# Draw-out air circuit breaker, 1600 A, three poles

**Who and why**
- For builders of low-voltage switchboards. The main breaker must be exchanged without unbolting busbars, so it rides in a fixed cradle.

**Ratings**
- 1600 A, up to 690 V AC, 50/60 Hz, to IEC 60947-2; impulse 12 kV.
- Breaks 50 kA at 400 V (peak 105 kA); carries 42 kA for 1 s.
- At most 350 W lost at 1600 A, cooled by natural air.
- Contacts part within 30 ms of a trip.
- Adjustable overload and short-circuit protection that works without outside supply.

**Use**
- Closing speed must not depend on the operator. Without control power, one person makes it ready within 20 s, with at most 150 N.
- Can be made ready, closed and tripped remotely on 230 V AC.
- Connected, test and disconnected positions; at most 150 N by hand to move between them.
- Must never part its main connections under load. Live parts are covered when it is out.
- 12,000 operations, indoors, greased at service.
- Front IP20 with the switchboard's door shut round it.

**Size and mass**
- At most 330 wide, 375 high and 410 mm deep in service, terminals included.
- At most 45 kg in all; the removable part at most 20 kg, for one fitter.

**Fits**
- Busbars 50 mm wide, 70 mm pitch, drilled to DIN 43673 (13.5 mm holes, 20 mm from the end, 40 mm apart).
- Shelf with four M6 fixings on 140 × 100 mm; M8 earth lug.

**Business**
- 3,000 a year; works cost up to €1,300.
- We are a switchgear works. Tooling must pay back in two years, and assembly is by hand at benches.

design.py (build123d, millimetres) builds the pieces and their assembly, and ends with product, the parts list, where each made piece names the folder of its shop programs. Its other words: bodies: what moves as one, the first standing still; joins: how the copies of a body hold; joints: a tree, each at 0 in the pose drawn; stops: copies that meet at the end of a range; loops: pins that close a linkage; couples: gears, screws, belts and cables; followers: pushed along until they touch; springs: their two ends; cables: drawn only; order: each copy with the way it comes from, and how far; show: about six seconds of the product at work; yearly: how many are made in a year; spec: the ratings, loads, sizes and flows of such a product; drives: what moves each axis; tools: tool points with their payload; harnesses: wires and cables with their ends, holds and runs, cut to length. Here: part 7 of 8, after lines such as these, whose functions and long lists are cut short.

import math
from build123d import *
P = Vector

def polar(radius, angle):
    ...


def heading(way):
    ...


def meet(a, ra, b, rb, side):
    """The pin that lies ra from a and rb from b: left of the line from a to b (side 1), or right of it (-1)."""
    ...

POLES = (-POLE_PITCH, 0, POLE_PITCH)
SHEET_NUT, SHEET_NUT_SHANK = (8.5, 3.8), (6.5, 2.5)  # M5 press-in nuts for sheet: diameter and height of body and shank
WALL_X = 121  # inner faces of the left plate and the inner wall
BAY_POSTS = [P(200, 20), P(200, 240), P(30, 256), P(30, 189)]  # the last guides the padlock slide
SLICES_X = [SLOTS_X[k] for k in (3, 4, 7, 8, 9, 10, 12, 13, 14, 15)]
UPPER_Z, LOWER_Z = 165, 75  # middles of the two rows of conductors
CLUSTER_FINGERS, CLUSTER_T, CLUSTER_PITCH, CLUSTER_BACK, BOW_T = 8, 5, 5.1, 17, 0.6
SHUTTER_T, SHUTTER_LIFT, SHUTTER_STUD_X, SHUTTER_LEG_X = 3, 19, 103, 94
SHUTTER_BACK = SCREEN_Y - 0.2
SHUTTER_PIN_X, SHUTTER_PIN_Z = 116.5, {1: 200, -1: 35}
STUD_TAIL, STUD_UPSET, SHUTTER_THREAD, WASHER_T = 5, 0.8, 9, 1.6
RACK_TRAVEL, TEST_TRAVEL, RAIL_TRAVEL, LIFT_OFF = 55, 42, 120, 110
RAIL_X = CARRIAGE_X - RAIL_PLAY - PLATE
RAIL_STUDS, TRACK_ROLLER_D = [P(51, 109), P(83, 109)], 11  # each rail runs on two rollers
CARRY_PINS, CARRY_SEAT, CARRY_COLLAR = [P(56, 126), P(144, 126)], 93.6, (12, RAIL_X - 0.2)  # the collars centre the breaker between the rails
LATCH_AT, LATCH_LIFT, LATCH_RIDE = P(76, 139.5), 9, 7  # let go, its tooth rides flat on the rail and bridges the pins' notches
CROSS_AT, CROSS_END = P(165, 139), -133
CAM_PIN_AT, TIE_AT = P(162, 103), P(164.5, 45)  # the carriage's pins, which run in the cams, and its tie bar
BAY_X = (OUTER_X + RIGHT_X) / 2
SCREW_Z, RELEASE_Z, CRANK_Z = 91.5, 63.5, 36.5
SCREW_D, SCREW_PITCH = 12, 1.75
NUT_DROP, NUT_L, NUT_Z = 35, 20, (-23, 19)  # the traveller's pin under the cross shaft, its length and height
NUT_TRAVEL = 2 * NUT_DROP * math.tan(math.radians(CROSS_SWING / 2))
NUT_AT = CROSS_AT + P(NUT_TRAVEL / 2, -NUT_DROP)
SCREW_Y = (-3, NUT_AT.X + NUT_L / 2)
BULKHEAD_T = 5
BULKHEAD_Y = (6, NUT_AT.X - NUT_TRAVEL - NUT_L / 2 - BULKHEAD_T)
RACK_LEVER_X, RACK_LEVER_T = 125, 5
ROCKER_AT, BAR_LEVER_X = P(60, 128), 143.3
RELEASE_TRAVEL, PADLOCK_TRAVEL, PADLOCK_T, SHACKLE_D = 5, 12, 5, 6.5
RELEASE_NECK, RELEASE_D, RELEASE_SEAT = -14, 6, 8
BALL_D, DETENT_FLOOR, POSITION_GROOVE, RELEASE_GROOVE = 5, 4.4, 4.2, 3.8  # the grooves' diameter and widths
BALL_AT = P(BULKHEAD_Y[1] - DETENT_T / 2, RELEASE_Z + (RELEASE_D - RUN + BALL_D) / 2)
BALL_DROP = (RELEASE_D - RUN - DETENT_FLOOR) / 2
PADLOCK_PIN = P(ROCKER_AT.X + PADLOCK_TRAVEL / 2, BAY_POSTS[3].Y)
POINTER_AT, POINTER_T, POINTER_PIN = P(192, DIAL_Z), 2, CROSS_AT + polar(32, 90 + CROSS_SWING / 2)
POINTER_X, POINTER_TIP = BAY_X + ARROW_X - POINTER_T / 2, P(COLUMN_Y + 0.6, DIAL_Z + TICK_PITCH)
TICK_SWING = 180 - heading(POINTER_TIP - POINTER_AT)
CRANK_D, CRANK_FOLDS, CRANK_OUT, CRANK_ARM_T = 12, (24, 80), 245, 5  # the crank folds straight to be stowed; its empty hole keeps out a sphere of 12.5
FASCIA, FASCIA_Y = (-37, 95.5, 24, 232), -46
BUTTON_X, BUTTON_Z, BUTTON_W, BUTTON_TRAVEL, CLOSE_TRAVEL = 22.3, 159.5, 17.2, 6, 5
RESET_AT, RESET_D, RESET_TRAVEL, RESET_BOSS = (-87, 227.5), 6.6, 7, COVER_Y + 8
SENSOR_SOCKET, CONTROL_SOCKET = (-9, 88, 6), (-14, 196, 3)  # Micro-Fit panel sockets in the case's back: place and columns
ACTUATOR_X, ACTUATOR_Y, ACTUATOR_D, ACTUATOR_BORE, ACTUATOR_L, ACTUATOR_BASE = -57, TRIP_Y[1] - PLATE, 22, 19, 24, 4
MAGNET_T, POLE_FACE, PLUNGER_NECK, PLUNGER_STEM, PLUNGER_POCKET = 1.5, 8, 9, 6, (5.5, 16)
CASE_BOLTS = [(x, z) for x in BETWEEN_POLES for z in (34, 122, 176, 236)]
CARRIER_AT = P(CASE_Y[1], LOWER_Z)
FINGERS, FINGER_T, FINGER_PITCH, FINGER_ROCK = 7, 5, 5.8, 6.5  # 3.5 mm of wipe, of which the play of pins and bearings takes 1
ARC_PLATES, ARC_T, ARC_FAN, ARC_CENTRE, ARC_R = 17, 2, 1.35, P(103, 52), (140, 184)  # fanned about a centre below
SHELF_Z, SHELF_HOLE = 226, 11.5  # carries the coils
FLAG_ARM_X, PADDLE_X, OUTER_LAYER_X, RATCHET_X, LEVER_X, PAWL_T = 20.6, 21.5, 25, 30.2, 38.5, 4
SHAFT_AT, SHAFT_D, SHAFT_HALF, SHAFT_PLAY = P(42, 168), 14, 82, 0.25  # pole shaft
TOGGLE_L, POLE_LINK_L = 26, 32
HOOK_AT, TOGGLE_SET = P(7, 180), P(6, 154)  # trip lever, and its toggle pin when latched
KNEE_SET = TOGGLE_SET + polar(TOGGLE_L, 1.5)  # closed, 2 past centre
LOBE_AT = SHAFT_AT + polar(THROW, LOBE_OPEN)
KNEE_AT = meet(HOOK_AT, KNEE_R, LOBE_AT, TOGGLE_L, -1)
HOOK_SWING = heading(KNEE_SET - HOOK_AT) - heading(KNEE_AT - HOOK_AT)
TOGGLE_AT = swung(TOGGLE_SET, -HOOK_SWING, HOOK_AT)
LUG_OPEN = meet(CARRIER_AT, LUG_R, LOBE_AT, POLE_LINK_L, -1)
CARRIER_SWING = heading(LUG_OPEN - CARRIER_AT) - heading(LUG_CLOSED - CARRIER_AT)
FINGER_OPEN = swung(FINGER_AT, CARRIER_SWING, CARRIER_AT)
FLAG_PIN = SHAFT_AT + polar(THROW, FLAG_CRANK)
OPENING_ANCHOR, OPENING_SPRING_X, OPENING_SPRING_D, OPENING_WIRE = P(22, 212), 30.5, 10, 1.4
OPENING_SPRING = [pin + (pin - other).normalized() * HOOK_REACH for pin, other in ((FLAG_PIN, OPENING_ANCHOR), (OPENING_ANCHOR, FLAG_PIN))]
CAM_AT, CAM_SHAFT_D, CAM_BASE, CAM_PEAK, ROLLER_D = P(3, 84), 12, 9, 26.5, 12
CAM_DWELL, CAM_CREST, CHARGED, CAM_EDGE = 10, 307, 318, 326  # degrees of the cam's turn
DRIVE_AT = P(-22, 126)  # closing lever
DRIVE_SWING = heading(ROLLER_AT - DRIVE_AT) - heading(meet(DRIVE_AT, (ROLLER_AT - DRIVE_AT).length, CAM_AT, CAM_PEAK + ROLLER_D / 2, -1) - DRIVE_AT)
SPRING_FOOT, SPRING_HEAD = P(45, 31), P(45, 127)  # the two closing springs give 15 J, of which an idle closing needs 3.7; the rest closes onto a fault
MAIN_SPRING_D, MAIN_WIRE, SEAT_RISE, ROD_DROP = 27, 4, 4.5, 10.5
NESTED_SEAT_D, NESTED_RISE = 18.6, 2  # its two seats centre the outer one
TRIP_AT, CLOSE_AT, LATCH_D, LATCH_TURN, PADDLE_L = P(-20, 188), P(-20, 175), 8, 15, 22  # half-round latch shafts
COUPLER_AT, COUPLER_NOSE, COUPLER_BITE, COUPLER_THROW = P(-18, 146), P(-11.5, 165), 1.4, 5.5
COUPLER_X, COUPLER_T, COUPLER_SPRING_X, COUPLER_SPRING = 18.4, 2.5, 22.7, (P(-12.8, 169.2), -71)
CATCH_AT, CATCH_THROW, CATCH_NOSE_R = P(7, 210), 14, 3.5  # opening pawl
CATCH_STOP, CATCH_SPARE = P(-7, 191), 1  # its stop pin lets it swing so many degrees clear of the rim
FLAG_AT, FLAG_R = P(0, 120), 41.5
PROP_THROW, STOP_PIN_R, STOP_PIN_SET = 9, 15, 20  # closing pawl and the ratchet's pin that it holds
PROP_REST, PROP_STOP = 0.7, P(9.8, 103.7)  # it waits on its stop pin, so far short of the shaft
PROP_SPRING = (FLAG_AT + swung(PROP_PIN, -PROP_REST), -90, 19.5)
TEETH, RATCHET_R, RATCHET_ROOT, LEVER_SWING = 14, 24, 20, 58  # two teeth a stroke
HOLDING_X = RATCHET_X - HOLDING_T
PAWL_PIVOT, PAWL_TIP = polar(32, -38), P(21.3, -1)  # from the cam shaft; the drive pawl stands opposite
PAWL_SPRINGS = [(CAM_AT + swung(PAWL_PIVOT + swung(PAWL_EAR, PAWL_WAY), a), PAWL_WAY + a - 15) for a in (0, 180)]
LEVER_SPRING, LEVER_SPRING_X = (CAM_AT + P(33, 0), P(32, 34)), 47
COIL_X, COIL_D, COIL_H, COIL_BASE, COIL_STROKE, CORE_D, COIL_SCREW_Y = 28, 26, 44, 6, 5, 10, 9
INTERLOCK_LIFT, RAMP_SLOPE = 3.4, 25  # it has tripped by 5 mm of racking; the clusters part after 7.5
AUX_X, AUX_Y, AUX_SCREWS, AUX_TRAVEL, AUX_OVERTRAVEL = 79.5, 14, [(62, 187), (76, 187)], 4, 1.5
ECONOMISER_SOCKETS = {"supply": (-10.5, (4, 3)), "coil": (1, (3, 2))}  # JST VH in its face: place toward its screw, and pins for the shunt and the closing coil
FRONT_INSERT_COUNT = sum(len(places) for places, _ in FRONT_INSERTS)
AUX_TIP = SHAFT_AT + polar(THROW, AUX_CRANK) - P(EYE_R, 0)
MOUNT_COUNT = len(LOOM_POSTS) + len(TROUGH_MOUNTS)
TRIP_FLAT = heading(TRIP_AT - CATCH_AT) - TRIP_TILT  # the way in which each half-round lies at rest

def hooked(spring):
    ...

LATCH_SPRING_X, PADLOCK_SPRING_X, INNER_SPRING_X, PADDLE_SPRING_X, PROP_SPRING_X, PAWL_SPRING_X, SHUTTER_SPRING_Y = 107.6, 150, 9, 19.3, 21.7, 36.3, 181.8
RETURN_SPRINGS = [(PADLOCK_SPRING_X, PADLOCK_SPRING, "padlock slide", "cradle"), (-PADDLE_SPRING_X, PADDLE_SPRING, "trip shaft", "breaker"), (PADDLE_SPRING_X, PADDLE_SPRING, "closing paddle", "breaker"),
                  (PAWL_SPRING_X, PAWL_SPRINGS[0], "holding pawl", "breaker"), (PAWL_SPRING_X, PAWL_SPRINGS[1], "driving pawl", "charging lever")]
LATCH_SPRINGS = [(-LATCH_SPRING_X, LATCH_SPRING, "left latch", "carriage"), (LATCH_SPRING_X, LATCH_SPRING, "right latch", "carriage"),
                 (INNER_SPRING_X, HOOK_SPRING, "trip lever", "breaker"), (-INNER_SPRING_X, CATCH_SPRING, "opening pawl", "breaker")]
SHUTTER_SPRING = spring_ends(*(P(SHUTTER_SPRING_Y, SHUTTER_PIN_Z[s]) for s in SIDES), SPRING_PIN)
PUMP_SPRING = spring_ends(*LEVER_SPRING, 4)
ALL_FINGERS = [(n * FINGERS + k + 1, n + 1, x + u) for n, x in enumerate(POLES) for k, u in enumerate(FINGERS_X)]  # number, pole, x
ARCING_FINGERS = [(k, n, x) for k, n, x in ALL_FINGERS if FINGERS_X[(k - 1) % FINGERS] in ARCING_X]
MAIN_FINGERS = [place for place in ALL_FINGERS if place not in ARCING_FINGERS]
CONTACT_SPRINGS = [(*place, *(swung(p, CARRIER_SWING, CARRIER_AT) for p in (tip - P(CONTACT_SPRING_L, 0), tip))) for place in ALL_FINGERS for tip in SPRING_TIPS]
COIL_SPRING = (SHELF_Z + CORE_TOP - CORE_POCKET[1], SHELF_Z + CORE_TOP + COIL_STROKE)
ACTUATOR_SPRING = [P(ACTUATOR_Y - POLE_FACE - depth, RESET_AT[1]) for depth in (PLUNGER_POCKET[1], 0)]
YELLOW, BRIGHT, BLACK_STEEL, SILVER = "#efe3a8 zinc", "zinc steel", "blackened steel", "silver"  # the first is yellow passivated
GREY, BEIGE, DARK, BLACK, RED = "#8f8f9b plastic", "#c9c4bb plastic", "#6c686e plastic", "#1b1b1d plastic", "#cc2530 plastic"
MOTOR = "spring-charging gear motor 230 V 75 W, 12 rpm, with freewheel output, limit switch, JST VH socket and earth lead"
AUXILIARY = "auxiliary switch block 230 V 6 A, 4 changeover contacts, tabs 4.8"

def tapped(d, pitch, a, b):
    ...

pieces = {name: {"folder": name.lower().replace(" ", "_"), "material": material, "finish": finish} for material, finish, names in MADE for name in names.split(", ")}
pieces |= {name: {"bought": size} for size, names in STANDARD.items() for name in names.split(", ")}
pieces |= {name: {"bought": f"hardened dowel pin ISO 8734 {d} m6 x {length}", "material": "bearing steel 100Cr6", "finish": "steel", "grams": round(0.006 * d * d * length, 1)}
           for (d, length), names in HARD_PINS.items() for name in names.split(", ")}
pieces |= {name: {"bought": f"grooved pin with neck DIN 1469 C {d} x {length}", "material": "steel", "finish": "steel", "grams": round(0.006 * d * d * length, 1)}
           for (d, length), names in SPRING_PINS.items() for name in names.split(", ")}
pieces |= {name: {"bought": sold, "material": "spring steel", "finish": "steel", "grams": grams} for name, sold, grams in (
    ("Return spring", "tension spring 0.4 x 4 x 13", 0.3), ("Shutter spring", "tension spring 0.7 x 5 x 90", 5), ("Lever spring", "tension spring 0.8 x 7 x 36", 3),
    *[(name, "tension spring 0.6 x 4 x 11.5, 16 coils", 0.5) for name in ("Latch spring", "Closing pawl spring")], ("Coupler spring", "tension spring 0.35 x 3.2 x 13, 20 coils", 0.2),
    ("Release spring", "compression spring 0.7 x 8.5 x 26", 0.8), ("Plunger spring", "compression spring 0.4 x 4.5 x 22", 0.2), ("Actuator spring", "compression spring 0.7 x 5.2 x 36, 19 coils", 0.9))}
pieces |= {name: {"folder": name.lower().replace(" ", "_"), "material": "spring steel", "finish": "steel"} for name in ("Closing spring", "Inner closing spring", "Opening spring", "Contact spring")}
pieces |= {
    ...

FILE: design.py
    **{name: {"bought": "serrated press-in nut for sheet M5, 8.5 x 3.8, shank 6.5 x 2.5", "material": "steel", "finish": BRIGHT, "grams": 1.5,
              "threads": [tapped(5, 0.8, [0, 0, -SHEET_NUT_SHANK[1]], [0, 0, SHEET_NUT[1]])]} for name in ("Floor nut", "Flange nut")},
    "Carrier pin": {"bought": "coiled pin ISO 8748 6 x 16, heavy duty", "material": "steel", "finish": "steel", "grams": 2.5},
    "Key": {"bought": "parallel key DIN 6885 A 4 x 4 x 8", "material": "steel", "finish": "steel", "grams": 1},
    "Stop washer": {"bought": "large washer ISO7093 M6", "material": "steel", "finish": BRIGHT, "grams": 3},
    "Detent ball": {"bought": f"steel ball DIN 5401, {BALL_D} mm", "material": "bearing steel 100Cr6", "finish": "steel", "grams": 0.5},
    "Charging motor": {"bought": MOTOR, "material": "steel", "finish": "#2d2d30 paint", "grams": 1450},
    "Motor output": {"bought": MOTOR, "material": "steel", "finish": "steel", "grams": 30},
    **{f"{name} economiser": {"bought": f"potted over-excitation rectifier for solenoids 230 V AC, 1 A for 80 ms, then 0.07 A, two JST VH sockets of {supply} and {coil} pins", "material": "PA6", "finish": BLACK, "grams": 18}
       for name, supply, coil in zip(("Shunt", "Closing"), *(pins for _, pins in ECONOMISER_SOCKETS.values()))},
    "Rating resistor": {"bought": "metal film resistor 0207, 16 k, 0.1 %", "material": "ceramic", "finish": "#5b86b8 paint", "grams": 0.2},
    **{f"{name} socket": {"bought": f"Micro-Fit 3.0 snap-in panel housing 2x{columns} with male crimp contacts", "material": "PA6", "finish": BLACK, "grams": 0.4 * columns}
       for name, (*_, columns) in (("Sensor", SENSOR_SOCKET), ("Control", CONTROL_SOCKET))},
    "Tie mount": {"bought": "screw-on cable tie mount 16.5 x 8 for ties to 2.8, heat-stabilised polyamide V0", "material": "PA6", "finish": "#e8e4d8 plastic", "grams": 0.3},
    "Auxiliary switch": {"bought": AUXILIARY, "material": "PA6", "finish": "#7a2a24 plastic", "grams": 110},
    "Auxiliary plunger": {"bought": AUXILIARY, "material": "PA6", "finish": BLACK, "grams": 3},
    "Actuator magnet": {"bought": f"disc magnet NdFeB N42SH {CORE_D} x {MAGNET_T}, nickel plated", "material": "NdFeB magnet", "finish": "nickel", "grams": 0.9},
}
pieces["Open button"]["folder"] = pieces["Close button"]["folder"] = "push_button"
pieces["Side guide screw"]["finish"] = BRIGHT
pieces["Guide screw"]["finish"] = pieces["Floor screw"]["finish"] = YELLOW
for name in ("Cover screw", "Plug screw", "Sealing screw"):
    pieces[name]["finish"] = BLACK_STEEL
for name in ("Cluster spring", "Clamp spring", "Plug contact"):
    pieces[name]["flexible"] = True
pieces["Guide stud"]["set"] = pieces["Arc plate"]["set"] = True
pieces["Shutter stud"]["threads"] = [tapped(5, 0.8, [0, 0, 0], [0, 0, -SHUTTER_THREAD]) | {"male": True}]
pieces["Racking screw"]["threads"] = [tapped(SCREW_D, SCREW_PITCH, [0, 0, BULKHEAD_Y[1] + BULKHEAD_T], [0, 0, SCREW_Y[1]]) | {"male": True}, tapped(6, 1, [0, 0, SCREW_Y[1]], [0, 0, SCREW_Y[1] - 14])]
pieces["Traveller"]["threads"] = [tapped(SCREW_D, SCREW_PITCH, [0, -NUT_L / 2, 0], [0, NUT_L / 2, 0])]


def of(name, *numbers):
    return [f"{name}-{n}" for n in numbers]


def every(name, count, group=1):
    """The copies 1 to count, or the same number of them in a later group (a pole, a row)."""
    return of(name, *range((group - 1) * count + 1, group * count + 1))


def joined(how, host, *copies):
    return [[copy, host, how] for copy in copies]


def point(x, at):
    return [x, at.X, at.Y]


X, Y, Z, LEFT, FRONT, DOWN = [1, 0, 0], [0, 1, 0], [0, 0, 1], [-1, 0, 0], [0, -1, 0], [0, 0, -1]
HANDS = ((1, "left", -1), (2, "right", 1))
PHASES, SLICES = list(enumerate(POLES, 1)), list(enumerate(SLICES_X, 1))
SCREW_TURNS = 360 * NUT_TRAVEL / SCREW_PITCH
TOGGLE_FOLD = heading(meet(TOGGLE_SET, TOGGLE_L, LOBE_AT, TOGGLE_L, -1) - TOGGLE_SET) - heading(KNEE_SET - TOGGLE_SET)

bodies = {
    "cradle": ["Floor-1"],
    "racking screw": ["Racking screw-1", "Hex collar-1", "Collar pin-1", "Stop washer-1", "Stop screw-1"],
    "traveller": ["Traveller-1", "Traveller pin-1", "Position rod-1"],
    "detent ball": ["Detent ball-1"],
    "cross shaft": ["Cross shaft-1", "Shaft sleeve-1", *every("Racking cam", 2), "Racking lever-1", "Lever hub-1", *every("Hub pin", 2), "Pointer pin-1"],
    "pointer": ["Position pointer-1", "Pointer arrow-1"],
    "release button": ["Release button-1", "Release rod-1", "Lock plate-1", *every("Release clip", 2)],
    "padlock slide": ["Padlock slide-1", "Barring spring pin-1"],
    "barring lever": ["Barring lever-1", "Barring pin-1"],
    "crank": ["Crank grip-1", "Crank pin-1"],
    "crank arm": ["Crank arm-1"],
    "crank shaft": ["Crank shaft-1", "Crank pin-2"],
    "upper shutter": ["Upper shutter-1", *every("Shutter pin", 2)],
    "lower shutter": ["Lower shutter-1", *every("Shutter pin", 2, 2)],
    "carriage": [*every("Carriage plate", 2), "Tie bar-1", *every("Tie screw", 2), *every("Cam pin", 2), *every("Guide stud", 6), *every("Latch anchor", 2),
                 *every("Track roller", 4)],  # the rollers turn on their studs
    **{f"{hand} latch": [f"Rail latch-{n}", f"Latch pin-{n}"] for n, hand, _ in HANDS},
    "rails": [*every("Rail", 2), *every("Pull pin", 2)],  # only the breaker ties the two; without it each slides alone
    "breaker": [copy for name, count in {
        "Front casing": 1, "Rear casing": 1, "Casing bolt": len(CASE_BOLTS), "Carrying pin": 4, "Left cheek": 1, "Right cheek": 1, "Cheek screw": 8, "Upper conductor": 3, "Lower conductor": 3, "Conductor screw": 12,
        "Braid end": 3, "Fixed contact": 3, "Arcing contact": 3, "Arc runner": 3, "Arc horn": 3, "Arc plate": 3 * ARC_PLATES, "Chute cheek": 6, "Chute baffle": 3, "Chute cover": 3, "Chute screw": 6,
        "Sensor case": 3, "Sensor core": 3, "Sensor winding": 3, "Sensor potting": 3, "Sensor cover": 1, "Sensor cover screw": 2, "Control plug": 1, "Plug screw": 2,
        "Measuring former": 3, "Measuring winding": 3, "Plug contact": 3 * len(SLICES_X), "Plug cover": 1, "Plug cover screw": 2, "Casing insert": len(CASE_BOLTS), "Front insert": FRONT_INSERT_COUNT, "Chute insert": 6, "Rear insert": 2,
        "Cheek insert": 8, "Motor insert": 2, "Opening buffer": 6,
        "Left mechanism plate": 1, "Right mechanism plate": 1, "Frame post": 3, "Frame pin": 4, "Guide tube": 1, "Frame screw": 6, "Mechanism screw": 3, "Earth strap": 1, "Foot screw": 1, "Strap screw": 1,
        "Flag stud": 2, "Interlock stud": 2, "Stud clip": 4,
        "Bearing cap": 2, "Bearing screw": 4, "Open stop": 2, "Opening anchor": 1, "Inner anchor": 2, "Paddle anchor": 2, "Closing pawl anchor": 1,
        "Closing pawl stop": 1, "Paddle stop": 2, "Closing buffer": 1, "Shunt economiser": 1, "Closing economiser": 1, "Economiser screw": 2, "Holding stud": 1, "Pawl clip": 1, "Holding anchor": 1, "Lever anchor": 1,
        "Charging motor": 1, "Motor screw": 2, "Coil pot": 2, "Coil cap": 2, "Coil bobbin": 2, "Coil winding": 2, "Coil screw": 4, "Auxiliary switch": 1, "Auxiliary screw": 2,
        "Trip unit case": 1, "Trip unit screw": 2, "Trip unit fascia": 1, "Keypad": 1, "Display lens": 1, "Trip board": 1, "Board screw": 2, "Service cover": 1, "Sealing screw": 1,
        "Actuator pot": 1, "Actuator magnet": 1, "Actuator pole": 1, "Actuator bobbin": 1, "Actuator winding": 1, "Actuator cap": 1, "Actuator screw": 2,
        "Sensor socket": 1, "Control socket": 1, "Tie mount": MOUNT_COUNT, "Tie mount screw": MOUNT_COUNT, "Bond washer": 1, "Bond lock washer": 1, "Bond screw": 1,
        "Socket cap": 1, "Rating plug": 1, "Rating resistor": 1, "Light guide": 1, "Flag window": 1, "Front cover": 1, "Hood": 1, "Cover screw": 4, "Cover clip": 2, "Clip screw": 2, "Flag bezel": 1, "Nameplate": 1,
    }.items() for copy in every(name, count)] + every("Fixing block", 6, 3) + every("Bush", 2, 2) + ["Opening spring clip-2", "Pivot-3"],
    "cam shaft": ["Cam shaft-1", *every("Key", 2), "Charging cam-1", "Ratchet wheel-1", "Holding wheel-1", "Ratchet pin-1", *every("Cam shaft clip", 3), "Motor output-1"],  # the output freewheels inside the motor
    "charging lever": ["Charging lever-1", "Lever grip-1", *every("Grip pin", 2), "Lever pin-1", "Driving stud-1", "Driving anchor-1", "Pawl clip-2"],
    "holding pawl": ["Ratchet pawl-1", "Holding pawl pin-1"],
    "driving pawl": ["Ratchet pawl-2", "Driving pawl pin-1"],
    "closing lever": [*every("Closing lever", 2), "Pivot-2", *every("Cam roller", 3), *every("Roller pin", 2), "Rod pin-1"],  # the rollers turn on their pins
    "guide rod": ["Guide rod-1"],
    "closing pawl": ["Closing pawl-1", "Closing pawl pin-1"],
    "closing shaft": ["Closing shaft-1", "Closing arm-1", "Coupler spring pin-1", *every("Latch shaft clip", 2, 2)],
    "closing paddle": ["Closing paddle-1", "Paddle pin-2", "Coupler pin-1"],
    "coupler": ["Coupler-1", "Coupler spring pin-2"],
    "trip shaft": ["Trip shaft-1", "Trip paddle-1", "Trip finger-1", "Paddle pin-1", *every("Latch shaft clip", 2)],
    "opening pawl": ["Opening pawl-1", "Pivot-1", "Inner spring pin-2"],
    "trip lever": ["Trip lever-1", "Trip lever pivot-1", "Toggle stop-1", "Inner spring pin-1"],
    "toggle": [*every("Toggle link", 2), "Toggle pin-1"],
    "rear toggle": [*every("Toggle link", 2, 2), "Knee pin-1", *every("Knee roller", 2)],  # the rollers turn on their pin
    "pole shaft": ["Pole shaft-1", *every("Pole lever", 9), *every("Lobe pin", 3), *every("Lobe clip", 3), "Flag pin-1", "Opening spring pin-1", "Opening spring clip-1"],
    **{f"link {n}": [f"Pole link-{n}"] for n, _ in PHASES},
    **{f"carrier {n}": [f"Contact carrier-{n}", f"Carrier pin-{n}", f"Finger pin-{n}", *every("Finger shim", FINGERS - 1, n), f"Gas seal-{n}", *every("Gas seal screw", 2, n)] for n, _ in PHASES},
    **{f"finger {k}": [f"Contact finger-{i}", f"Finger tip-{i}"] for i, (k, _, _) in enumerate(MAIN_FINGERS, 1)},
    **{f"finger {k}": [f"Arcing finger-{i}", f"Arcing tip-{i}"] for i, (k, _, _) in enumerate(ARCING_FINGERS, 1)},
    "contact flag": ["Contact flag-1"],
    "charge flag": ["Charge flag-1"],
    "open button": ["Open button-1"],
    "close button": ["Close button-1"],
    "reset button": ["Reset button-1", "Actuator plunger-1", "Actuator clip-1"],
    "shunt plunger": ["Coil plunger-1", "Plunger clip-1"],
    "closing plunger": ["Coil plunger-2", "Plunger clip-2"],
    "interlock": ["Interlock slide-1", "Interlock pin-1", "Guide stud-7", "Track roller-5"],  # the roller turns on its stud
    "auxiliary plunger": ["Auxiliary plunger-1"],
}

joins = [
    # MIG welds, made before plating or blackening
    *joined("weld", "Floor-1", "Interlock ramp-1", *every("Floor pad", 4)), *joined("weld", "Cross shaft-1", *every("Racking cam", 2)),
    ["Earth nut-1", "Right plate-1", "weld"], ["Lever hub-1", "Racking lever-1", "weld"], *joined("weld", "Pole shaft-1", *every("Pole lever", 9)),
    *[[f"Fixing block-{n}", host, "solder"] for n, host in enumerate(sorted(2 * every("Main terminal", 6)) + every("Upper conductor", 3) + every("Lower conductor", 3), 1)],
    *[[*bodies[f"finger {k}"][::-1], "solder"] for k, _, _ in ALL_FINGERS],
    *[join for n, _ in PHASES for join in ([f"Fixed contact-{n}", f"Upper conductor-{n}", "solder"], [f"Arc runner-{n}", f"Fixing block-{n + 12}", "solder"],
                                           [f"Arcing contact-{n}", f"Fixing block-{n + 12}", "solder"], [f"Braid end-{n}", f"Fixing block-{n + 15}", "solder"])],
    # pins, studs and hubs
    *[join for n in (1, 2) for join in joined("stake", f"Carriage plate-{n}", *every("Guide stud", 3, n))], ["Guide stud-7", "Interlock slide-1", "stake"],
    *[join for n, _ in PHASES for cheek in every("Chute cheek", 2, n) for join in joined("stake", cheek, *every("Arc plate", ARC_PLATES, n))],
    *[[f"{pin}-{n}", f"{host}-{n}", "press"] for n in (1, 2) for pin, host in (
        ("Cam pin", "Carriage plate"), ("Pull pin", "Rail"), ("Latch pin", "Rail latch"), ("Latch anchor", "Carriage plate"), ("Bush", "Bulkhead"), ("Coil cap", "Coil pot"))],
    *[join for host, pins in {
        "Right plate-1": ["Barring anchor-1"], "Inner wall-1": ["Pointer stud-1", *every("Flange nut", 5, 2)], "Left plate-1": every("Flange nut", 5), "Floor-1": every("Floor nut", 8),
        **{f"Side guide-{n}": every("Side guide insert", 2, n) for n in (1, 2)},
        "Upper shutter-1": every("Shutter pin", 2), "Lower shutter-1": every("Shutter pin", 2, 2),
        "Cross shaft-1": every("Hub pin", 2), "Lever hub-1": every("Hub pin", 2), "Hex collar-1": ["Collar pin-1"],
        "Racking screw-1": ["Collar pin-1"], "Racking lever-1": ["Pointer pin-1"], "Traveller-1": ["Traveller pin-1", "Position rod-1"], "Release rod-1": ["Release button-1", "Lock plate-1"],
        "Barring lever-1": ["Barring pin-1"], "Padlock slide-1": ["Barring spring pin-1"], "Crank grip-1": ["Crank pin-1"], "Crank shaft-1": ["Crank pin-2"],
        "Front casing-1": [*every("Carrying pin", 2), *every("Casing insert", len(CASE_BOLTS)), *every("Front insert", FRONT_INSERT_COUNT), *every("Chute insert", 3), *every("Cheek insert", 4), *every("Motor insert", 2)],
        "Rear casing-1": [*every("Carrying pin", 2, 2), *every("Rear insert", 2), *every("Chute insert", 3, 2), *every("Cheek insert", 4, 2)], "Rear panel-1": every("Screen insert", 4),
        "Left mechanism plate-1": ["Bush-3", *every("Frame pin", 2, 2), "Flag stud-1", *every("Interlock stud", 2), "Paddle stop-1", "Open stop-1", "Inner anchor-2", "Paddle anchor-1"],
        "Right mechanism plate-1": ["Bush-4", "Flag stud-2", "Holding stud-1", "Open stop-2", "Inner anchor-1", "Paddle anchor-2", "Opening anchor-1", "Closing pawl anchor-1", "Closing pawl stop-1", "Paddle stop-2", "Holding anchor-1", "Lever anchor-1"],
        "Cam shaft-1": ["Charging cam-1", "Ratchet wheel-1", "Holding wheel-1", *every("Key", 2)], "Ratchet wheel-1": ["Ratchet pin-1"], "Holding wheel-1": ["Ratchet pin-1"],
        "Ratchet pawl-1": ["Holding pawl pin-1"], "Ratchet pawl-2": ["Driving pawl pin-1"],
        "Lever grip-1": every("Grip pin", 2), "Charging lever-1": [*every("Grip pin", 2), "Lever pin-1", "Driving stud-1", "Driving anchor-1"],
        **{plate: ["Pivot-2", *every("Roller pin", 2), "Rod pin-1"] for plate in every("Closing lever", 2)}, "Guide tube-1": every("Frame pin", 2), "Closing pawl-1": ["Closing pawl pin-1"],
        "Closing paddle-1": ["Coupler pin-1", "Paddle pin-2"], "Closing arm-1": ["Closing shaft-1", "Coupler spring pin-1"], "Coupler-1": ["Coupler spring pin-2"],
        "Trip finger-1": ["Trip shaft-1"], "Pivot-3": ["Closing buffer-1"], "Trip paddle-1": ["Trip shaft-1", "Paddle pin-1"],
        "Opening pawl-1": ["Pivot-1", "Inner spring pin-2"], "Trip lever-1": ["Trip lever pivot-1", "Toggle stop-1", "Inner spring pin-1"],
        **{plate: [pin] for n, pin in ((1, "Toggle pin-1"), (2, "Knee pin-1")) for plate in every("Toggle link", 2, n)},
        **{f"Contact carrier-{n}": [f"Carrier pin-{n}", f"Finger pin-{n}"] for n, _ in PHASES},
        "Pole lever-7": ["Flag pin-1"], "Pole lever-8": ["Opening spring pin-1"],
        "Interlock slide-1": ["Interlock pin-1"], "Reset button-1": ["Actuator plunger-1"], "Actuator pot-1": ["Actuator cap-1"],
        **{cheek: [f"Arc horn-{n}", f"Chute baffle-{n}"] for n, _ in PHASES for cheek in every("Chute cheek", 2, n)},
    }.items() for join in joined("press", host, *pins)],
    *joined("snap", "Terminal holder-1", *every("Terminal slice", len(SLICES_X))), ["Socket cap-1", "Service cover-1", "snap"], ["Hood-1", "Front cover-1", "snap"],
    *joined("snap", "Trip unit case-1", "Sensor socket-1", "Control socket-1"),
    *[[f"Slice lid-{n}", f"Terminal slice-{n}", "weld"] for n, _ in SLICES],  # ultrasonic
    # varnished windings, bonded pieces and self-adhesive plates
    *[[f"Coil winding-{n}", f"Coil bobbin-{n}", "glue"] for n in (1, 2)],
    ["Actuator winding-1", "Actuator bobbin-1", "glue"], *joined("glue", "Actuator magnet-1", "Actuator pot-1", "Actuator pole-1"),
    *[join for n, _ in PHASES for join in joined("glue", f"Sensor winding-{n}", f"Sensor core-{n}", f"Sensor case-{n}", f"Measuring winding-{n}")],
    *[[f"Measuring former-{n}", f"Measuring winding-{n}", "glue"] for n, _ in PHASES],
    *[join for n, _ in PHASES for join in joined("glue", f"Sensor potting-{n}", f"Sensor case-{n}", f"Sensor winding-{n}", f"Measuring winding-{n}")],
    *joined("glue", "Front casing-1", *every("Opening buffer", 6)), *joined("glue", "Terminal deck-1", "Terminal label-1", "Switch label-1"),
    ["Shaft sleeve-1", "Cross shaft-1", "glue"], ["Nameplate-1", "Front cover-1", "glue"], ["Position plate-1", "Racking column-1", "glue"], ["Flag window-1", "Flag bezel-1", "glue"],
    *joined("glue", "Trip unit fascia-1", "Display lens-1", "Light guide-1"), ["Flag bezel-1", "Front cover-1", "glue"], ["Pointer arrow-1", "Position pointer-1", "glue"],
    ["Rating resistor-1", "Rating plug-1", "glue"],
]


def hinge(name, on, x, at, *limits, **more):
    return {"name": name, "type": "hinge", "on": on, "moves": name, "at": point(x, at), "axis": X, **({"range": list(limits)} if limits else {}), **more}


def slide(name, on, at, axis, *limits, **more):
    return {"name": name, "type": "slide", "on": on, "moves": name, "at": at, "axis": axis, **({"range": list(limits)} if limits else {}), **more}


RACKED_OUT = {"release button": RELEASE_TRAVEL, "racking screw": SCREW_TURNS}
UNLATCHED = {**RACKED_OUT, "left latch": -LATCH_LIFT, "right latch": -LATCH_LIFT}
joints = [
    slide("release button", "cradle", [BAY_X, 0, RELEASE_Z], Y, 0, RELEASE_TRAVEL),
    hinge("racking screw", "cradle", BAY_X, P(BULKHEAD_Y[0], SCREW_Z), 0, SCREW_TURNS, axis=Y, after={"release button": RELEASE_TRAVEL}),
    slide("traveller", "cradle", [BAY_X, NUT_AT.X, SCREW_Z], Y, -NUT_TRAVEL, 0),
    slide("detent ball", "cradle", point(BAY_X, BALL_AT), Z, -BALL_DROP, 0),
    hinge("cross shaft", "cradle", 0, CROSS_AT),
    slide("carriage", "cradle", point(0, CAM_PIN_AT), Y),
    hinge("pointer", "cradle", POINTER_X, POINTER_AT, 0, 2 * TICK_SWING + 0.1),
    slide("padlock slide", "cradle", point(BAY_X, BAY_POSTS[3]), FRONT, 0, PADLOCK_TRAVEL),
    hinge("barring lever", "cradle", BAR_LEVER_X, ROCKER_AT),
    slide("crank", "cradle", [BAY_X, 0, CRANK_Z], FRONT, 0, CRANK_OUT, comes_out=True),
    hinge("crank arm", "crank", BAY_X, P(CRANK_FOLDS[0], CRANK_Z), 0, 90, after={"crank": CRANK_OUT}, holds_by="hand"),
    hinge("crank shaft", "crank arm", BAY_X, P(CRANK_FOLDS[1], CRANK_Z), -90, 0, after={"crank": CRANK_OUT, "crank arm": 90}, holds_by="hand"),
    slide("upper shutter", "cradle", [0, SHUTTER_BACK, UPPER_Z], DOWN, 0, SHUTTER_LIFT),
    slide("lower shutter", "cradle", [0, SHUTTER_BACK, LOWER_Z], Z, 0, SHUTTER_LIFT),
    *[hinge(f"{hand} latch", "carriage", s * RAIL_X, LATCH_AT, -LATCH_LIFT, 0, after=RACKED_OUT) for _, hand, s in HANDS],
    slide("rails", "carriage", point(0, RAIL_STUDS[0]), FRONT, 0, RAIL_TRAVEL, after=UNLATCHED),
    slide("breaker", "rails", point(0, CARRY_PINS[0]), Z, 0, LIFT_OFF, after={**UNLATCHED, "rails": RAIL_TRAVEL}, comes_out=True),
    # each button is pushed back by its paddle's return spring
    slide("open button", "breaker", [-BUTTON_X, FASCIA_Y, BUTTON_Z], Y, 0, BUTTON_TRAVEL, holds_by="hand"),
    slide("close button", "breaker", [BUTTON_X, FASCIA_Y, BUTTON_Z], Y, 0, CLOSE_TRAVEL, holds_by="hand"),
    slide("reset button", "breaker", [ACTUATOR_X, ACTUATOR_Y, RESET_AT[1]], FRONT, 0, RESET_TRAVEL),
    slide("shunt plunger", "breaker", [-COIL_X, 0, SHELF_Z], Z, 0, COIL_STROKE),
    slide("closing plunger", "breaker", [COIL_X, 0, SHELF_Z], Z, 0, COIL_STROKE),
    slide("interlock", "breaker", point(-OUTER_LAYER_X, FLAG_AT), Z, 0, INTERLOCK_LIFT),
    hinge("trip shaft", "breaker", 0, TRIP_AT, 0, LATCH_TURN + 2),
    hinge("closing paddle", "breaker", PADDLE_X, CLOSE_AT, 0, LATCH_TURN),

    hinge("coupler", "closing paddle", COUPLER_X, COUPLER_AT, -LATCH_TURN - COUPLER_THROW - 4, 0),
    hinge("closing shaft", "breaker", 0, CLOSE_AT, 0, LATCH_TURN),
    hinge("cam shaft", "breaker", 0, CAM_AT),
    hinge("charging lever", "breaker", LEVER_X, CAM_AT, 0, LEVER_SWING),
    hinge("holding pawl", "breaker", HOLDING_X, CAM_AT + PAWL_PIVOT, -20, 0),
    hinge("driving pawl", "charging lever", RATCHET_X, CAM_AT - PAWL_PIVOT, -20, 0),
    hinge("closing lever", "breaker", 0, DRIVE_AT, -DRIVE_SWING - 0.5, 0),
    slide("guide rod", "breaker", point(0, SPRING_HEAD), Z, -26, 0),
    hinge("charge flag", "breaker", FLAG_ARM_X, FLAG_AT, -34, 0),
    hinge("closing pawl", "breaker", OUTER_LAYER_X, FLAG_AT, 0, PROP_REST + PROP_THROW, after={"cam shaft": CHARGED - 2, "close button": CLOSE_TRAVEL}),
    hinge("trip lever", "breaker", 0, HOOK_AT, 0, HOOK_SWING, after={"toggle": 0}),
    hinge("opening pawl", "breaker", 0, CATCH_AT, -CATCH_THROW, CATCH_SPARE, after={"trip lever": HOOK_SWING, "toggle": 0, "open button": BUTTON_TRAVEL}),
    # The closing lever's back lifts the knee rollers, and the contact springs hold the toggle past centre; the opening spring holds it folded.
    hinge("toggle", "trip lever", 0, TOGGLE_AT, TOGGLE_FOLD, 0, after={"cam shaft": CHARGED, "closing pawl": PROP_REST, "trip lever": HOOK_SWING}, holds_by=["Contact carrier-2", "Opening buffer-4"]),
    hinge("rear toggle", "toggle", 0, KNEE_AT),
    hinge("pole shaft", "breaker", 0, SHAFT_AT),
    hinge("contact flag", "breaker", -FLAG_ARM_X, FLAG_AT),
    slide("auxiliary plunger", "breaker", [AUX_X, AUX_Y, AUX_TIP.Y], Y, -AUX_OVERTRAVEL, AUX_TRAVEL),
    *[joint for n, x in PHASES for joint in (hinge(f"link {n}", "pole shaft", x, LOBE_AT), hinge(f"carrier {n}", "breaker", x, CARRIER_AT))],
    *[hinge(f"finger {k}", f"carrier {n}", x, FINGER_OPEN, 0, FINGER_ROCK + 4) for k, n, x in ALL_FINGERS],  # their springs take the overswing of closing
]


def in_slot(slotted, pinned, x, at, way):
    return {"between": [slotted, pinned], "type": "slot", "at": point(x, at), "axis": X, "along": point(0, way.normalized())}


def pinned_to(a, b, x, at):
    return {"between": [a, b], "at": point(x, at), "axis": X}


loops = [
    in_slot("cross shaft", "traveller", RACK_LEVER_X, NUT_AT, NUT_AT - CROSS_AT),
    in_slot("cross shaft", "carriage", WALL_X - 2, CAM_PIN_AT, CAM_PIN_AT - CROSS_AT),
    in_slot("padlock slide", "barring lever", BAY_X, PADLOCK_PIN, P(0, 1)),
    in_slot("contact flag", "pole shaft", -FLAG_ARM_X, FLAG_PIN, FLAG_PIN - FLAG_AT),
    pinned_to("rear toggle", "pole shaft", 0, LOBE_AT),
    *[pinned_to(f"link {n}", f"carrier {n}", x, LUG_OPEN) for n, x in PHASES],
]

followers = [{"joint": joint, "toward": toward, "between": between} for joint, toward, *between in (
    ("upper shutter", 1, "Upper shutter-1", "Rail-1"), ("lower shutter", 1, "Lower shutter-1", "Rail-1"),
    ("interlock", -1, "Track roller-5", "Interlock ramp-1"), ("detent ball", -1, "Detent ball-1", "Release rod-1"), ("pointer", 1, "Position pointer-1", "Pointer pin-1"),
    ("trip shaft", -1, "Trip paddle-1", "Open button-1", "Plunger clip-1", "Reset button-1", "Interlock pin-1"),
    ("closing paddle", -1, "Closing paddle-1", "Close button-1", "Plunger clip-2"),
    ("coupler", 1, "Coupler-1", "Pole lever-8", "Trip finger-1"), ("closing shaft", -1, "Closing arm-1", "Coupler-1"),
    ("closing lever", 1, "Cam roller-1", "Charging cam-1"), ("guide rod", 1, "Guide rod-1", "Cam roller-2"), ("charge flag", 1, "Charge flag-1", "Rod pin-1"),
    ("holding pawl", 1, "Ratchet pawl-1", "Holding wheel-1"), ("driving pawl", 1, "Ratchet pawl-2", "Ratchet wheel-1"),
    ("auxiliary plunger", 1, "Auxiliary plunger-1", "Pole lever-9"),
    *[(f"finger {k}", -1, f"Finger tip-{i}", f"Fixed contact-{n}") for i, (k, n, _) in enumerate(MAIN_FINGERS, 1)],
    *[(f"finger {k}", -1, f"Arcing tip-{i}", f"Arcing contact-{n}") for i, (k, n, _) in enumerate(ARCING_FINGERS, 1)])]

stops = [{"joint": joint, "at": at, "between": between} for joint, at, *between in (
    ("release button", 0, "Release clip-1", "Bulkhead-1"), ("release button", RELEASE_TRAVEL, "Release clip-2", "Detent block-1"),
    ("racking screw", 0, "Traveller-1", "Stop washer-1"), ("racking screw", SCREW_TURNS, "Traveller-1", "Bulkhead-2"),
    *[("padlock slide", at, "Padlock slide-1", "Bay post-4") for at in (0, PADLOCK_TRAVEL)],
    ("crank", 0, "Crank grip-1", "Racking column-1"), ("crank arm", 0, "Crank arm-1", "Crank grip-1"), ("crank shaft", 0, "Crank shaft-1", "Crank arm-1"),
    *[(f"{hand} latch", at, f"Rail latch-{n}", f"Rail-{n}") for n, hand, _ in HANDS for at in (0, -LATCH_LIFT)],
    ("rails", 0, "Rail-1", "Track roller-1"), ("rails", RAIL_TRAVEL, "Rail-1", "Track roller-2"), ("breaker", 0, "Carrying pin-1", "Rail-1"),
    *[("charging lever", at, "Charging lever-1", "Holding stud-1") for at in (0, LEVER_SWING)],
    ("open button", 0, "Open button-1", "Front cover-1"), ("open button", BUTTON_TRAVEL, "Open button-1", "Left mechanism plate-1"),
    ("close button", 0, "Close button-1", "Front cover-1"), ("close button", CLOSE_TRAVEL, "Close button-1", "Right mechanism plate-1"),
    ("reset button", 0, "Actuator plunger-1", "Actuator pole-1"), ("reset button", RESET_TRAVEL, "Actuator plunger-1", "Actuator cap-1"),
    *[stop for n, name in ((1, "shunt plunger"), (2, "closing plunger"))
      for stop in ((name, 0, f"Coil plunger-{n}", f"Coil bobbin-{n}"), (name, COIL_STROKE, f"Coil plunger-{n}", f"Coil cap-{n}"))],
    ("trip lever", 0, "Contact carrier-2", "Opening buffer-3"), ("opening pawl", CATCH_SPARE, "Opening pawl-1", "Frame pin-4"),
    ("closing pawl", 0, "Closing pawl-1", "Closing pawl stop-1"), ("closing lever", 0, "Cam roller-3", "Closing buffer-1"),
    ("trip shaft", 0, "Trip paddle-1", "Paddle stop-1"), ("closing paddle", 0, "Closing paddle-1", "Paddle stop-2"), ("closing shaft", 0, "Closing arm-1", "Trip finger-1"),
    ("toggle", 0, "Toggle link-1", "Toggle stop-1"), ("toggle", TOGGLE_FOLD, "Contact carrier-2", "Opening buffer-4"))]


def sprung(copy, x, ends, a, b):
    return {"copy": copy, "from": [a, point(x, ends[0])], "to": [b, point(x, ends[1])]}


springs = [
    *[sprung(f"{name}-{n}", x, hooked(spring), a, b) for name, places in (("Return spring", RETURN_SPRINGS), ("Latch spring", LATCH_SPRINGS)) for n, (x, spring, a, b) in enumerate(places, 1)],
    sprung("Closing pawl spring-1", PROP_SPRING_X, hooked(PROP_SPRING), "closing pawl", "breaker"),
    sprung("Coupler spring-1", COUPLER_SPRING_X, hooked(COUPLER_SPRING), "closing shaft", "coupler"),
    *[sprung(f"Shutter spring-{n}", s * SHUTTER_PIN_X, SHUTTER_SPRING, "lower shutter", "upper shutter") for n, _, s in HANDS],
    *[sprung(f"Contact spring-{i}", x, ends, f"carrier {n}", f"finger {k}") for i, (k, n, x, *ends) in enumerate(CONTACT_SPRINGS, 1)],
    *[sprung(f"Plunger spring-{n}", s * COIL_X, [P(0, z) for z in COIL_SPRING], name, "breaker") for n, name, s in ((1, "shunt plunger", -1), (2, "closing plunger", 1))],
    sprung("Release spring-1", BAY_X, (P(RELEASE_NECK, RELEASE_Z), P(BULKHEAD_Y[0], RELEASE_Z)), "release button", "cradle"),
    sprung("Actuator spring-1", ACTUATOR_X, ACTUATOR_SPRING, "reset button", "breaker"),
    sprung("Opening spring-1", OPENING_SPRING_X, OPENING_SPRING, "pole shaft", "breaker"),
    sprung("Lever spring-1", LEVER_SPRING_X, PUMP_SPRING, "charging lever", "breaker"),
    *[sprung(copy, 0, (SPRING_FOOT + P(0, SEAT_RISE + rise), SPRING_HEAD - P(0, ROD_DROP + rise)), "breaker", "guide rod")
      for copy, rise in (("Closing spring-1", 0), ("Inner closing spring-1", NESTED_RISE))],
]
for spring in springs:
    bodies[spring["to"][0]].append(spring["copy"])


def put(way, travel, *copies, **more):
    return {"put": list(copies), "from": way, "travel": travel, **more}


def in_turn(way, travel, *copies):
    return [put(way, travel, copy) for copy in copies]


def locked(way, place, count, n):
    """Screws with a washer and a lock washer each."""
    return [put(way, 60, *every(f"{place} {kind}", count, n)) for kind in ("washer", "lock washer", "screw")]


def led(copy, *path):
    return {"put": [copy], "path": list(path)}


def group(name, first, *steps):
    return {"group": name, "steps": [{"put": [first]}, *steps]}


def toward(angle):
    return point(0, polar(1, angle))


pole_groups = [step for n, _ in PHASES for step in (
    group(f"fixed contact {n}", f"Upper conductor-{n}", put(Z, 30, f"Fixing block-{n + 12}"), *in_turn(FRONT, 30, f"Fixed contact-{n}", f"Arcing contact-{n}", f"Arc runner-{n}")),
    group(f"lower contact {n}", f"Lower conductor-{n}", put(DOWN, 30, f"Fixing block-{n + 15}"), put(FRONT, 30, f"Braid end-{n}")),
    *[group(f"finger {k}", bodies[f"finger {k}"][0], put(Y, 30, bodies[f"finger {k}"][1])) for k, pole, _ in ALL_FINGERS if pole == n],
    group(f"moving contact {n}", f"Contact carrier-{n}", put(toward(CARRIER_SWING), 50, *every("Contact spring", 2 * FINGERS, n)),
          *in_turn(toward(CARRIER_SWING), 50, *(f"@finger {k}" for k, pole, _ in ALL_FINGERS if pole == n)), put(toward(CARRIER_SWING), 50, *every("Finger shim", FINGERS - 1, n)),
          put(X, 70, f"Finger pin-{n}"), put(toward(90 + CARRIER_SWING), 30, f"Gas seal-{n}"), put(toward(90 + CARRIER_SWING), 30, *every("Gas seal screw", 2, n)),
          put(FRONT, 40, f"Pole link-{n}"), put(X, 50, f"Carrier pin-{n}")),
    group(f"chute {n}", f"Chute cheek-{2 * n - 1}", put(X, 20, *every("Arc plate", ARC_PLATES, n), f"Arc horn-{n}", f"Chute baffle-{n}"), put(X, 20, f"Chute cheek-{2 * n}")),
    group(f"measuring coil {n}", f"Measuring former-{n}", {"put": [f"Measuring winding-{n}"], "in_place": "wound"}),
    group(f"sensor {n}", f"Sensor core-{n}", {"put": [f"Sensor winding-{n}"], "in_place": "wound"}, put(FRONT, 30, f"Sensor case-{n}"), put(Y, 30, f"@measuring coil {n}"),
          {"put": [f"Sensor potting-{n}"], "in_place": "poured"}))]

mechanism_groups = [
    group("pole shaft", "Pole shaft-1", *[step for left, right in ((3, 4), (7, 8), (2, 5), (1, 6)) for step in (put(LEFT, 100, f"Pole lever-{left}"), put(X, 100, f"Pole lever-{right}"))],
          put(LEFT, 90, "Flag pin-1"), put(X, 90, "Opening spring pin-1"), put(X, 20, "Pole lever-9")),
    group("linkage", "Trip lever-1", put(X, 40, "Trip lever pivot-1", "Toggle stop-1", "Inner spring pin-1"), put(DOWN, 40, *every("Toggle link", 2)), put(X, 40, "Toggle pin-1"),
          put(DOWN, 40, *every("Toggle link", 2, 2)), *in_turn(X, 40, "Knee pin-1", "Knee roller-2"), put(LEFT, 40, "Knee roller-1")),
    group("opening pawl", "Opening pawl-1", put(LEFT, 40, "Pivot-1", "Inner spring pin-2"), put(toward(TRIP_FLAT), 30, "Trip shaft-1")),
    # a fixture holds the springs at their fitted length until the frame is closed
    group("spring pack", "Guide tube-1", put(X, 40, *every("Frame pin", 2)), *in_turn(Z, 80, "Inner closing spring-1", "Closing spring-1", "Guide rod-1")),
    group("cam shaft", "Cam shaft-1", put(Y, 20, "Key-1"), put(X, 90, "Charging cam-1")),
    group("closing lever", "Closing lever-1", put(X, 50, "Pivot-2", "Rod pin-1", *every("Roller pin", 2)), put(X, 50, *every("Cam roller", 3)), put(X, 50, "Closing lever-2"),
          put(Z, 60, "@linkage"), put(Y, 80, "@cam shaft"), put(DOWN, 60, "@spring pack")),
    group("closing buffer", "Pivot-3", put(X, 40, "Closing buffer-1")),
    group("right frame", "Right mechanism plate-1", put(X, 50, "Bush-4", "Flag stud-2", "Holding stud-1", "Open stop-2", "Inner anchor-1", "Paddle anchor-2", "Opening anchor-1",
                                                        "Closing pawl anchor-1", "Closing pawl stop-1", "Paddle stop-2", "Holding anchor-1", "Lever anchor-1")),
    group("trip paddle", "Trip paddle-1", put(X, 20, "Paddle pin-1")),
    group("closing paddle", "Closing paddle-1", put(X, 20, "Paddle pin-2", "Coupler pin-1"), put(LEFT, 20, "Coupler-1"), put(X, 20, "Coupler spring pin-2")),
    group("interlock", "Interlock slide-1", put(X, 20, "Interlock pin-1"), *in_turn(LEFT, 20, "Track roller-5", "Guide stud-7")),
    group("ratchet", "Ratchet wheel-1", put(LEFT, 20, "Holding wheel-1"), put(X, 20, "Ratchet pin-1")),
    group("charging lever", "Charging lever-1", put(LEFT, 30, "Driving stud-1", "Driving anchor-1", "Lever pin-1"), *in_turn(LEFT, 30, "Ratchet pawl-2", "Driving pawl pin-1"),
          put(toward(heading(PAWL_PIVOT) + 180), 60, "Pawl clip-2"), put(toward(PAWL_SPRINGS[1][1] - 90), 50, "Return spring-5"), put(FRONT, 40, "Lever grip-1"), put(X, 30, *every("Grip pin", 2))),
    *[group(f"coil {n}", f"Coil bobbin-{n}", {"put": [f"Coil winding-{n}"], "in_place": "wound"}, put(DOWN, 60, f"Coil pot-{n}"),
            *in_turn(Z, 90, f"Coil plunger-{n}", f"Plunger spring-{n}", f"Coil cap-{n}")) for n in (1, 2)],
    group("mechanism", "Left mechanism plate-1", put(LEFT, 50, "Bush-3", "Flag stud-1", *every("Interlock stud", 2), "Paddle stop-1", "Inner anchor-2", "Paddle anchor-1"),
          put(X, 40, *every("Frame post", 3), *every("Frame pin", 2, 2)), put(LEFT, 50, *every("Frame screw", 3)), *in_turn(X, 100, "@closing lever", "@closing buffer", "@opening pawl", "@right frame"),
          put(X, 100, *every("Frame screw", 3, 2)), *in_turn(Y, 60, "@pole shaft", "Key-2"), put(LEFT, 100, "Open stop-1"), led("Cam shaft clip-1", [0, 0, -15], [-60, 0, 0]),
          put(X, 130, "Closing shaft-1"), put(FRONT, 40, *every("Latch shaft clip", 4)),
          led("Latch spring-3", [0, 8, -0.6], [0, 0, 80]), led("Latch spring-4", [0, 5, 0], [0, 0, 80]),
          *in_turn(LEFT, 100, "Contact flag-1", "@trip paddle", "@interlock"), led("Return spring-2", [0, 0, 5], [0, -60, 0]),
          *in_turn(X, 100, "Charge flag-1", "Trip finger-1", "Closing arm-1", "Coupler spring pin-1", "@closing paddle", "Coupler spring-1", "Closing pawl-1", "Closing pawl pin-1"),
          led("Closing pawl spring-1", [0, 9, 0], [60, 0, 0]), led("Return spring-3", [0, 0, 5], [0, -60, 0]),
          *[led(f"Stud clip-{n}", [0, -11, 0], [s * 60, 0, 0]) for n, s in enumerate((-1, 1, -1, -1), 1)],
          put(Z, 80, "@coil 1"), put(Z, 80, "@coil 2"),
          *[led(screw, [0, 0, -8.5], [s * 90, 0, 0]) for n, _, s in HANDS for screw in every("Coil screw", 2, n)], *[put([s, 0, 0], 90, f"Plunger clip-{n}") for n, _, s in HANDS],
          *in_turn(X, 100, "@ratchet", "Ratchet pawl-1", "Holding pawl pin-1"), put(toward(heading(PAWL_PIVOT)), 15, "Pawl clip-1"), put(X, 100, "Return spring-4"),
          led("Cam shaft clip-2", [0, 0, -15], [60, 0, 0]), put(X, 100, "@charging lever"), put(DOWN, 90, "Cam shaft clip-3"), put(X, 100, "Lever spring-1")),
]

breaker_groups = [
    group("actuator", "Actuator bobbin-1", {"put": ["Actuator winding-1"], "in_place": "wound"}, put(Y, 40, "Actuator pot-1"),
          *in_turn(FRONT, 50, *(f"Actuator {name}-1" for name in ("magnet", "pole", "spring", "plunger", "cap")))),
    group("trip fascia", "Trip unit fascia-1", put(FRONT, 20, "Display lens-1"), *in_turn(Y, 30, "Light guide-1", "Keypad-1", "Trip board-1")),
    group("trip unit", "Trip unit case-1", put(FRONT, 70, "Sensor socket-1", "Control socket-1"), put(FRONT, 80, "@actuator"), put(Y, 30, *every("Actuator screw", 2)),
          put(FRONT, 45, "@trip fascia"), put(Y, 70, *every("Board screw", 2)), put(FRONT, 50, "Reset button-1"), put(Z, 30, "Actuator clip-1")),
    group("rating plug", "Rating plug-1", put(Y, 20, "Rating resistor-1")),
    group("control plug", "Control plug-1", put(FRONT, 30, *every("Plug contact", 3 * len(SLICES))), put(FRONT, 30, "Plug cover-1"), put(FRONT, 30, *every("Plug cover screw", 2))),
    group("front casing", "Front casing-1", put(Y, 30, *every("Casing insert", len(CASE_BOLTS))), put(FRONT, 50, *every("Front insert", FRONT_INSERT_COUNT), *every("Motor insert", 2)), put(Z, 30, *every("Chute insert", 3)),
          put(LEFT, 30, *of("Cheek insert", 1, 3)), put(X, 30, *of("Cheek insert", 2, 4)), put(Y, 60, *every("Opening buffer", 6))),
    group("front cover", "Front cover-1", put(Y, 120, "Flag bezel-1", "Open button-1", "Close button-1"), put(FRONT, 20, "Nameplate-1", "Flag window-1")),
    group("breaker", "Rear casing-1", put(Y, 30, *every("Rear insert", 2)), put(Z, 30, *every("Chute insert", 3, 2)), put(LEFT, 30, *of("Cheek insert", 5, 7)), put(X, 30, *of("Cheek insert", 6, 8)),
          *in_turn(FRONT, 150, *[f"@{unit} contact {n}" for unit in ("fixed", "lower", "moving") for n, _ in PHASES]), put(Y, 100, *every("Conductor screw", 12)),
          put(FRONT, 150, "@front casing"), put(Y, 120, *every("Casing bolt", len(CASE_BOLTS))),
          *[put(way, 60, *of(name, *numbers)) for way, numbers in ((FRONT, (1, 2, 3, 4)), (Y, (5, 6))) for name in ("Tie mount", "Tie mount screw")],
          *in_turn(Y, 80, *[f"@sensor {n}" for n, _ in PHASES], "Sensor cover-1"), put(Y, 60, *every("Sensor cover screw", 2)),
          *[put([s, 0, 0], 40, *copies) for n, hand, s in HANDS for copies in ([f"{hand.title()} cheek-1"], every("Cheek screw", 4, n), of("Carrying pin", n, n + 2))],
          put(FRONT, 100, "@mechanism"), put(DOWN, 80, "Earth strap-1"), put(LEFT, 30, "Strap screw-1"),
          put(FRONT, 120, "Mechanism screw-1"), led("Foot screw-1", [0, -20.5, 0], [-2, 0, 0], [0, -100, 0]), *[led(f"Mechanism screw-{n}", [0, -23, 0], [0, 0, 90]) for n in (2, 3)],
          led("Lobe pin-1", [18, 0, 0], [0, -120, 0]), led("Lobe pin-3", [-17, 0, 0], [0, -30, 0], [0, 0, 140]),
          led("Lobe pin-2", [-45, 0, 0], [0, -120, 0]), put(toward(210), 120, *every("Lobe clip", 3)),
          led("Opening spring-1", [18, 0, 0], [0, 0, 120]), *[led(clip, [0, -9, 0], [8, 0, 0], [0, 0, 120]) for clip in every("Opening spring clip", 2)],
          put(FRONT, 120, *every("Bearing cap", 2)), put(FRONT, 120, *every("Bearing screw", 4)),
          *in_turn(Z, 100, *[f"@chute {n}" for n, _ in PHASES]), put(Z, 50, *every("Chute cover", 3)), put(Z, 50, *every("Chute screw", 6)),
          put(FRONT, 100, "Auxiliary switch-1", "Auxiliary plunger-1"), put(FRONT, 100, *every("Auxiliary screw", 2)),
          put(FRONT, 130, "Charging motor-1", "Motor output-1"), put(FRONT, 130, *every("Motor screw", 2)), *locked(FRONT, "Bond", 1, 1),
          led("@trip unit", [-12, 0, 0], [0, -100, 0]), put(FRONT, 100, *every("Trip unit screw", 2)), *in_turn(FRONT, 40, "@rating plug", "Service cover-1", "Sealing screw-1", "Socket cap-1"),
          put(Z, 60, "Shunt economiser-1", "Closing economiser-1"), put(FRONT, 100, *every("Economiser screw", 2)),
          put(Z, 50, "@control plug"), put(FRONT, 130, *every("Plug screw", 2)),
          put(FRONT, 120, "@front cover"), put(Z, 70, "Hood-1"), put(FRONT, 120, *every("Cover screw", 4), *every("Cover clip", 2)), put(FRONT, 120, *every("Clip screw", 2))),
]

cradle_groups = [
    *[group(f"terminal {n}", f"Main terminal-{n}", put(Y, 70, *every("Fixing block", 2, n))) for n in range(1, 7)],
    group("shutters", "Cluster screen-1", put(FRONT, 30, "Upper shutter-1", "Lower shutter-1"), put(FRONT, 30, *every("Shutter stud", 8), *every("Shutter pin", 4)),
          put(Y, 30, *every("Shutter nut", 8)), put(LEFT, 30, "Shutter spring-1"), put(X, 30, "Shutter spring-2")),
    group("rear panel", "Rear panel-1", put(FRONT, 40, *every("Screen insert", 4)),
          *in_turn(Y, 70, *[f"@terminal {n}" for n in range(1, 7)]), put(FRONT, 80, *every("Terminal washer", 24)), put(FRONT, 80, *every("Terminal screw", 24)),
          *[put(FRONT, 50, *every("Cluster finger", 12 * CLUSTER_FINGERS)[k::2]) for k in (0, 1)], put(FRONT, 50, *every("Cluster cage", 6)), put(FRONT, 50, *every("Cluster spring", 12)),
          put(FRONT, 30, "@shutters"), put(FRONT, 30, *every("Screen screw", 4))),
    group("cross shaft", "Cross shaft-1", put(LEFT, 270, "Racking cam-2"), put(LEFT, 30, "Racking cam-1"), {"put": ["Shaft sleeve-1"], "in_place": "wound"}),
    group("racking lever", "Racking lever-1", put(X, 30, "Lever hub-1"), put(X, 30, "Pointer pin-1")),
    group("racking drive", "Racking screw-1", *in_turn(Y, 220, "Bush-1", "Bulkhead-1", "Hex collar-1"), put(X, 50, "Collar pin-1"), put(FRONT, 180, "Release rod-1"), *in_turn(FRONT, 50, "Release spring-1", "Release button-1"),
          put(Y, 200, "Lock plate-1"), put(LEFT, 40, *every("Release clip", 2)), put(Y, 90, "Detent block-1"), led("Detent ball-1", [0, 0, 13], [-30, 0, 0]),
          *in_turn(Y, 90, "Bush-2", "Bulkhead-2", *every("Detent screw", 2), "Traveller-1"),
          put(Y, 90, "Position rod-1", aside={"Detent ball-1": [0, 0, -BALL_DROP], **dict.fromkeys(bodies["release button"], [0, RELEASE_TRAVEL, 0])}),  # with the button held in
          *in_turn(Y, 90, "Stop washer-1", "Stop screw-1"), put(LEFT, 40, "Traveller pin-1")),
    group("barring lever", "Barring lever-1", put(X, 20, "Barring pin-1")),
    group("padlock slide", "Padlock slide-1", put(X, 20, "Barring spring pin-1")),
    group("rocker", "Rocker pin-1", put(X, 40, "@barring lever"), put(Z, 90, "Rocker clip-1")),
    group("crank", "Crank arm-1", put(FRONT, 30, "Crank grip-1"), put(Y, 30, "Crank shaft-1"), put(X, 30, *every("Crank pin", 2))),
    *[group(f"slice {n}", f"Terminal slice-{n}", put(X, 20, *(f"{tier} track-{n}" for tier in ("Lower", "Middle", "Upper"))), put(X, 20, *every("Clamp spring", 3, n)), put(X, 20, f"Slice lid-{n}"))
      for n, _ in SLICES],
    group("shield", "Top shield-1", put(DOWN, 60, *every("Gas barrier", 3)), put(Z, 30, *of("Shield screw", *range(3, 8))), put(FRONT, 30, "Cross rail-1"),
          put(FRONT, 30, *every("Cross rail washer", 2)), put(FRONT, 30, *every("Cross rail screw", 2)),
          put(FRONT, 30, "Terminal holder-1"), put(FRONT, 30, *every("Holder washer", 2)), put(FRONT, 60, *every("Holder screw", 2)), *in_turn(FRONT, 50, *(f"@slice {n}" for n, _ in SLICES))),
    *[group(f"{hand} slide", f"Carriage plate-{n}", *in_turn([-s, 0, 0], 30, f"Rail-{n}", *every("Track roller", 2, n), f"Rail latch-{n}"),
            put([-s, 0, 0], 30, *every("Guide stud", 3, n), f"Pull pin-{n}", f"Latch pin-{n}", f"Latch anchor-{n}"), put([-s, 0, 0], 30, f"Latch spring-{n}")) for n, hand, s in HANDS],
    group("truck", "@left slide", *in_turn(X, 60, "Tie bar-1", "@breaker", "@right slide"), put(LEFT, 30, "Tie screw-1"), put(X, 30, "Tie screw-2"),
          put(Y, 80, "@cross shaft"), put(LEFT, 30, "Cam pin-1"), put(X, 50, "Cam pin-2"), put(Y, 80, "@rear panel")),
    *[group(f"{hand} wall", wall, put([-s, 0, 0], 30, f"Side guide-{n}", f"{hand.title()} guide-1"), put([-s, 0, 0], 30, *every("Side guide insert", 2, n)), {"put": every("Flange nut", 5, n), "path": [[0, -10, 0], [-s * 30, 0, 0]]},
            put([s, 0, 0], 30, *every("Side guide screw", 2, n)), *locked([s, 0, 0], "Guide", 3, n))
      for (n, hand, s), wall in zip(HANDS, ("Left plate-1", "Inner wall-1"))],
    group("right plate", "Right plate-1", put(LEFT, 20, "Earth nut-1")),
    group("column", "Racking column-1", put(Y, 20, *every("Column nut", 2))),
    group("bay wall", "@right wall", put(X, 60, *every("Bay post", 4), "Pointer stud-1"), put(LEFT, 40, *every("Bay screw", 4))),
]
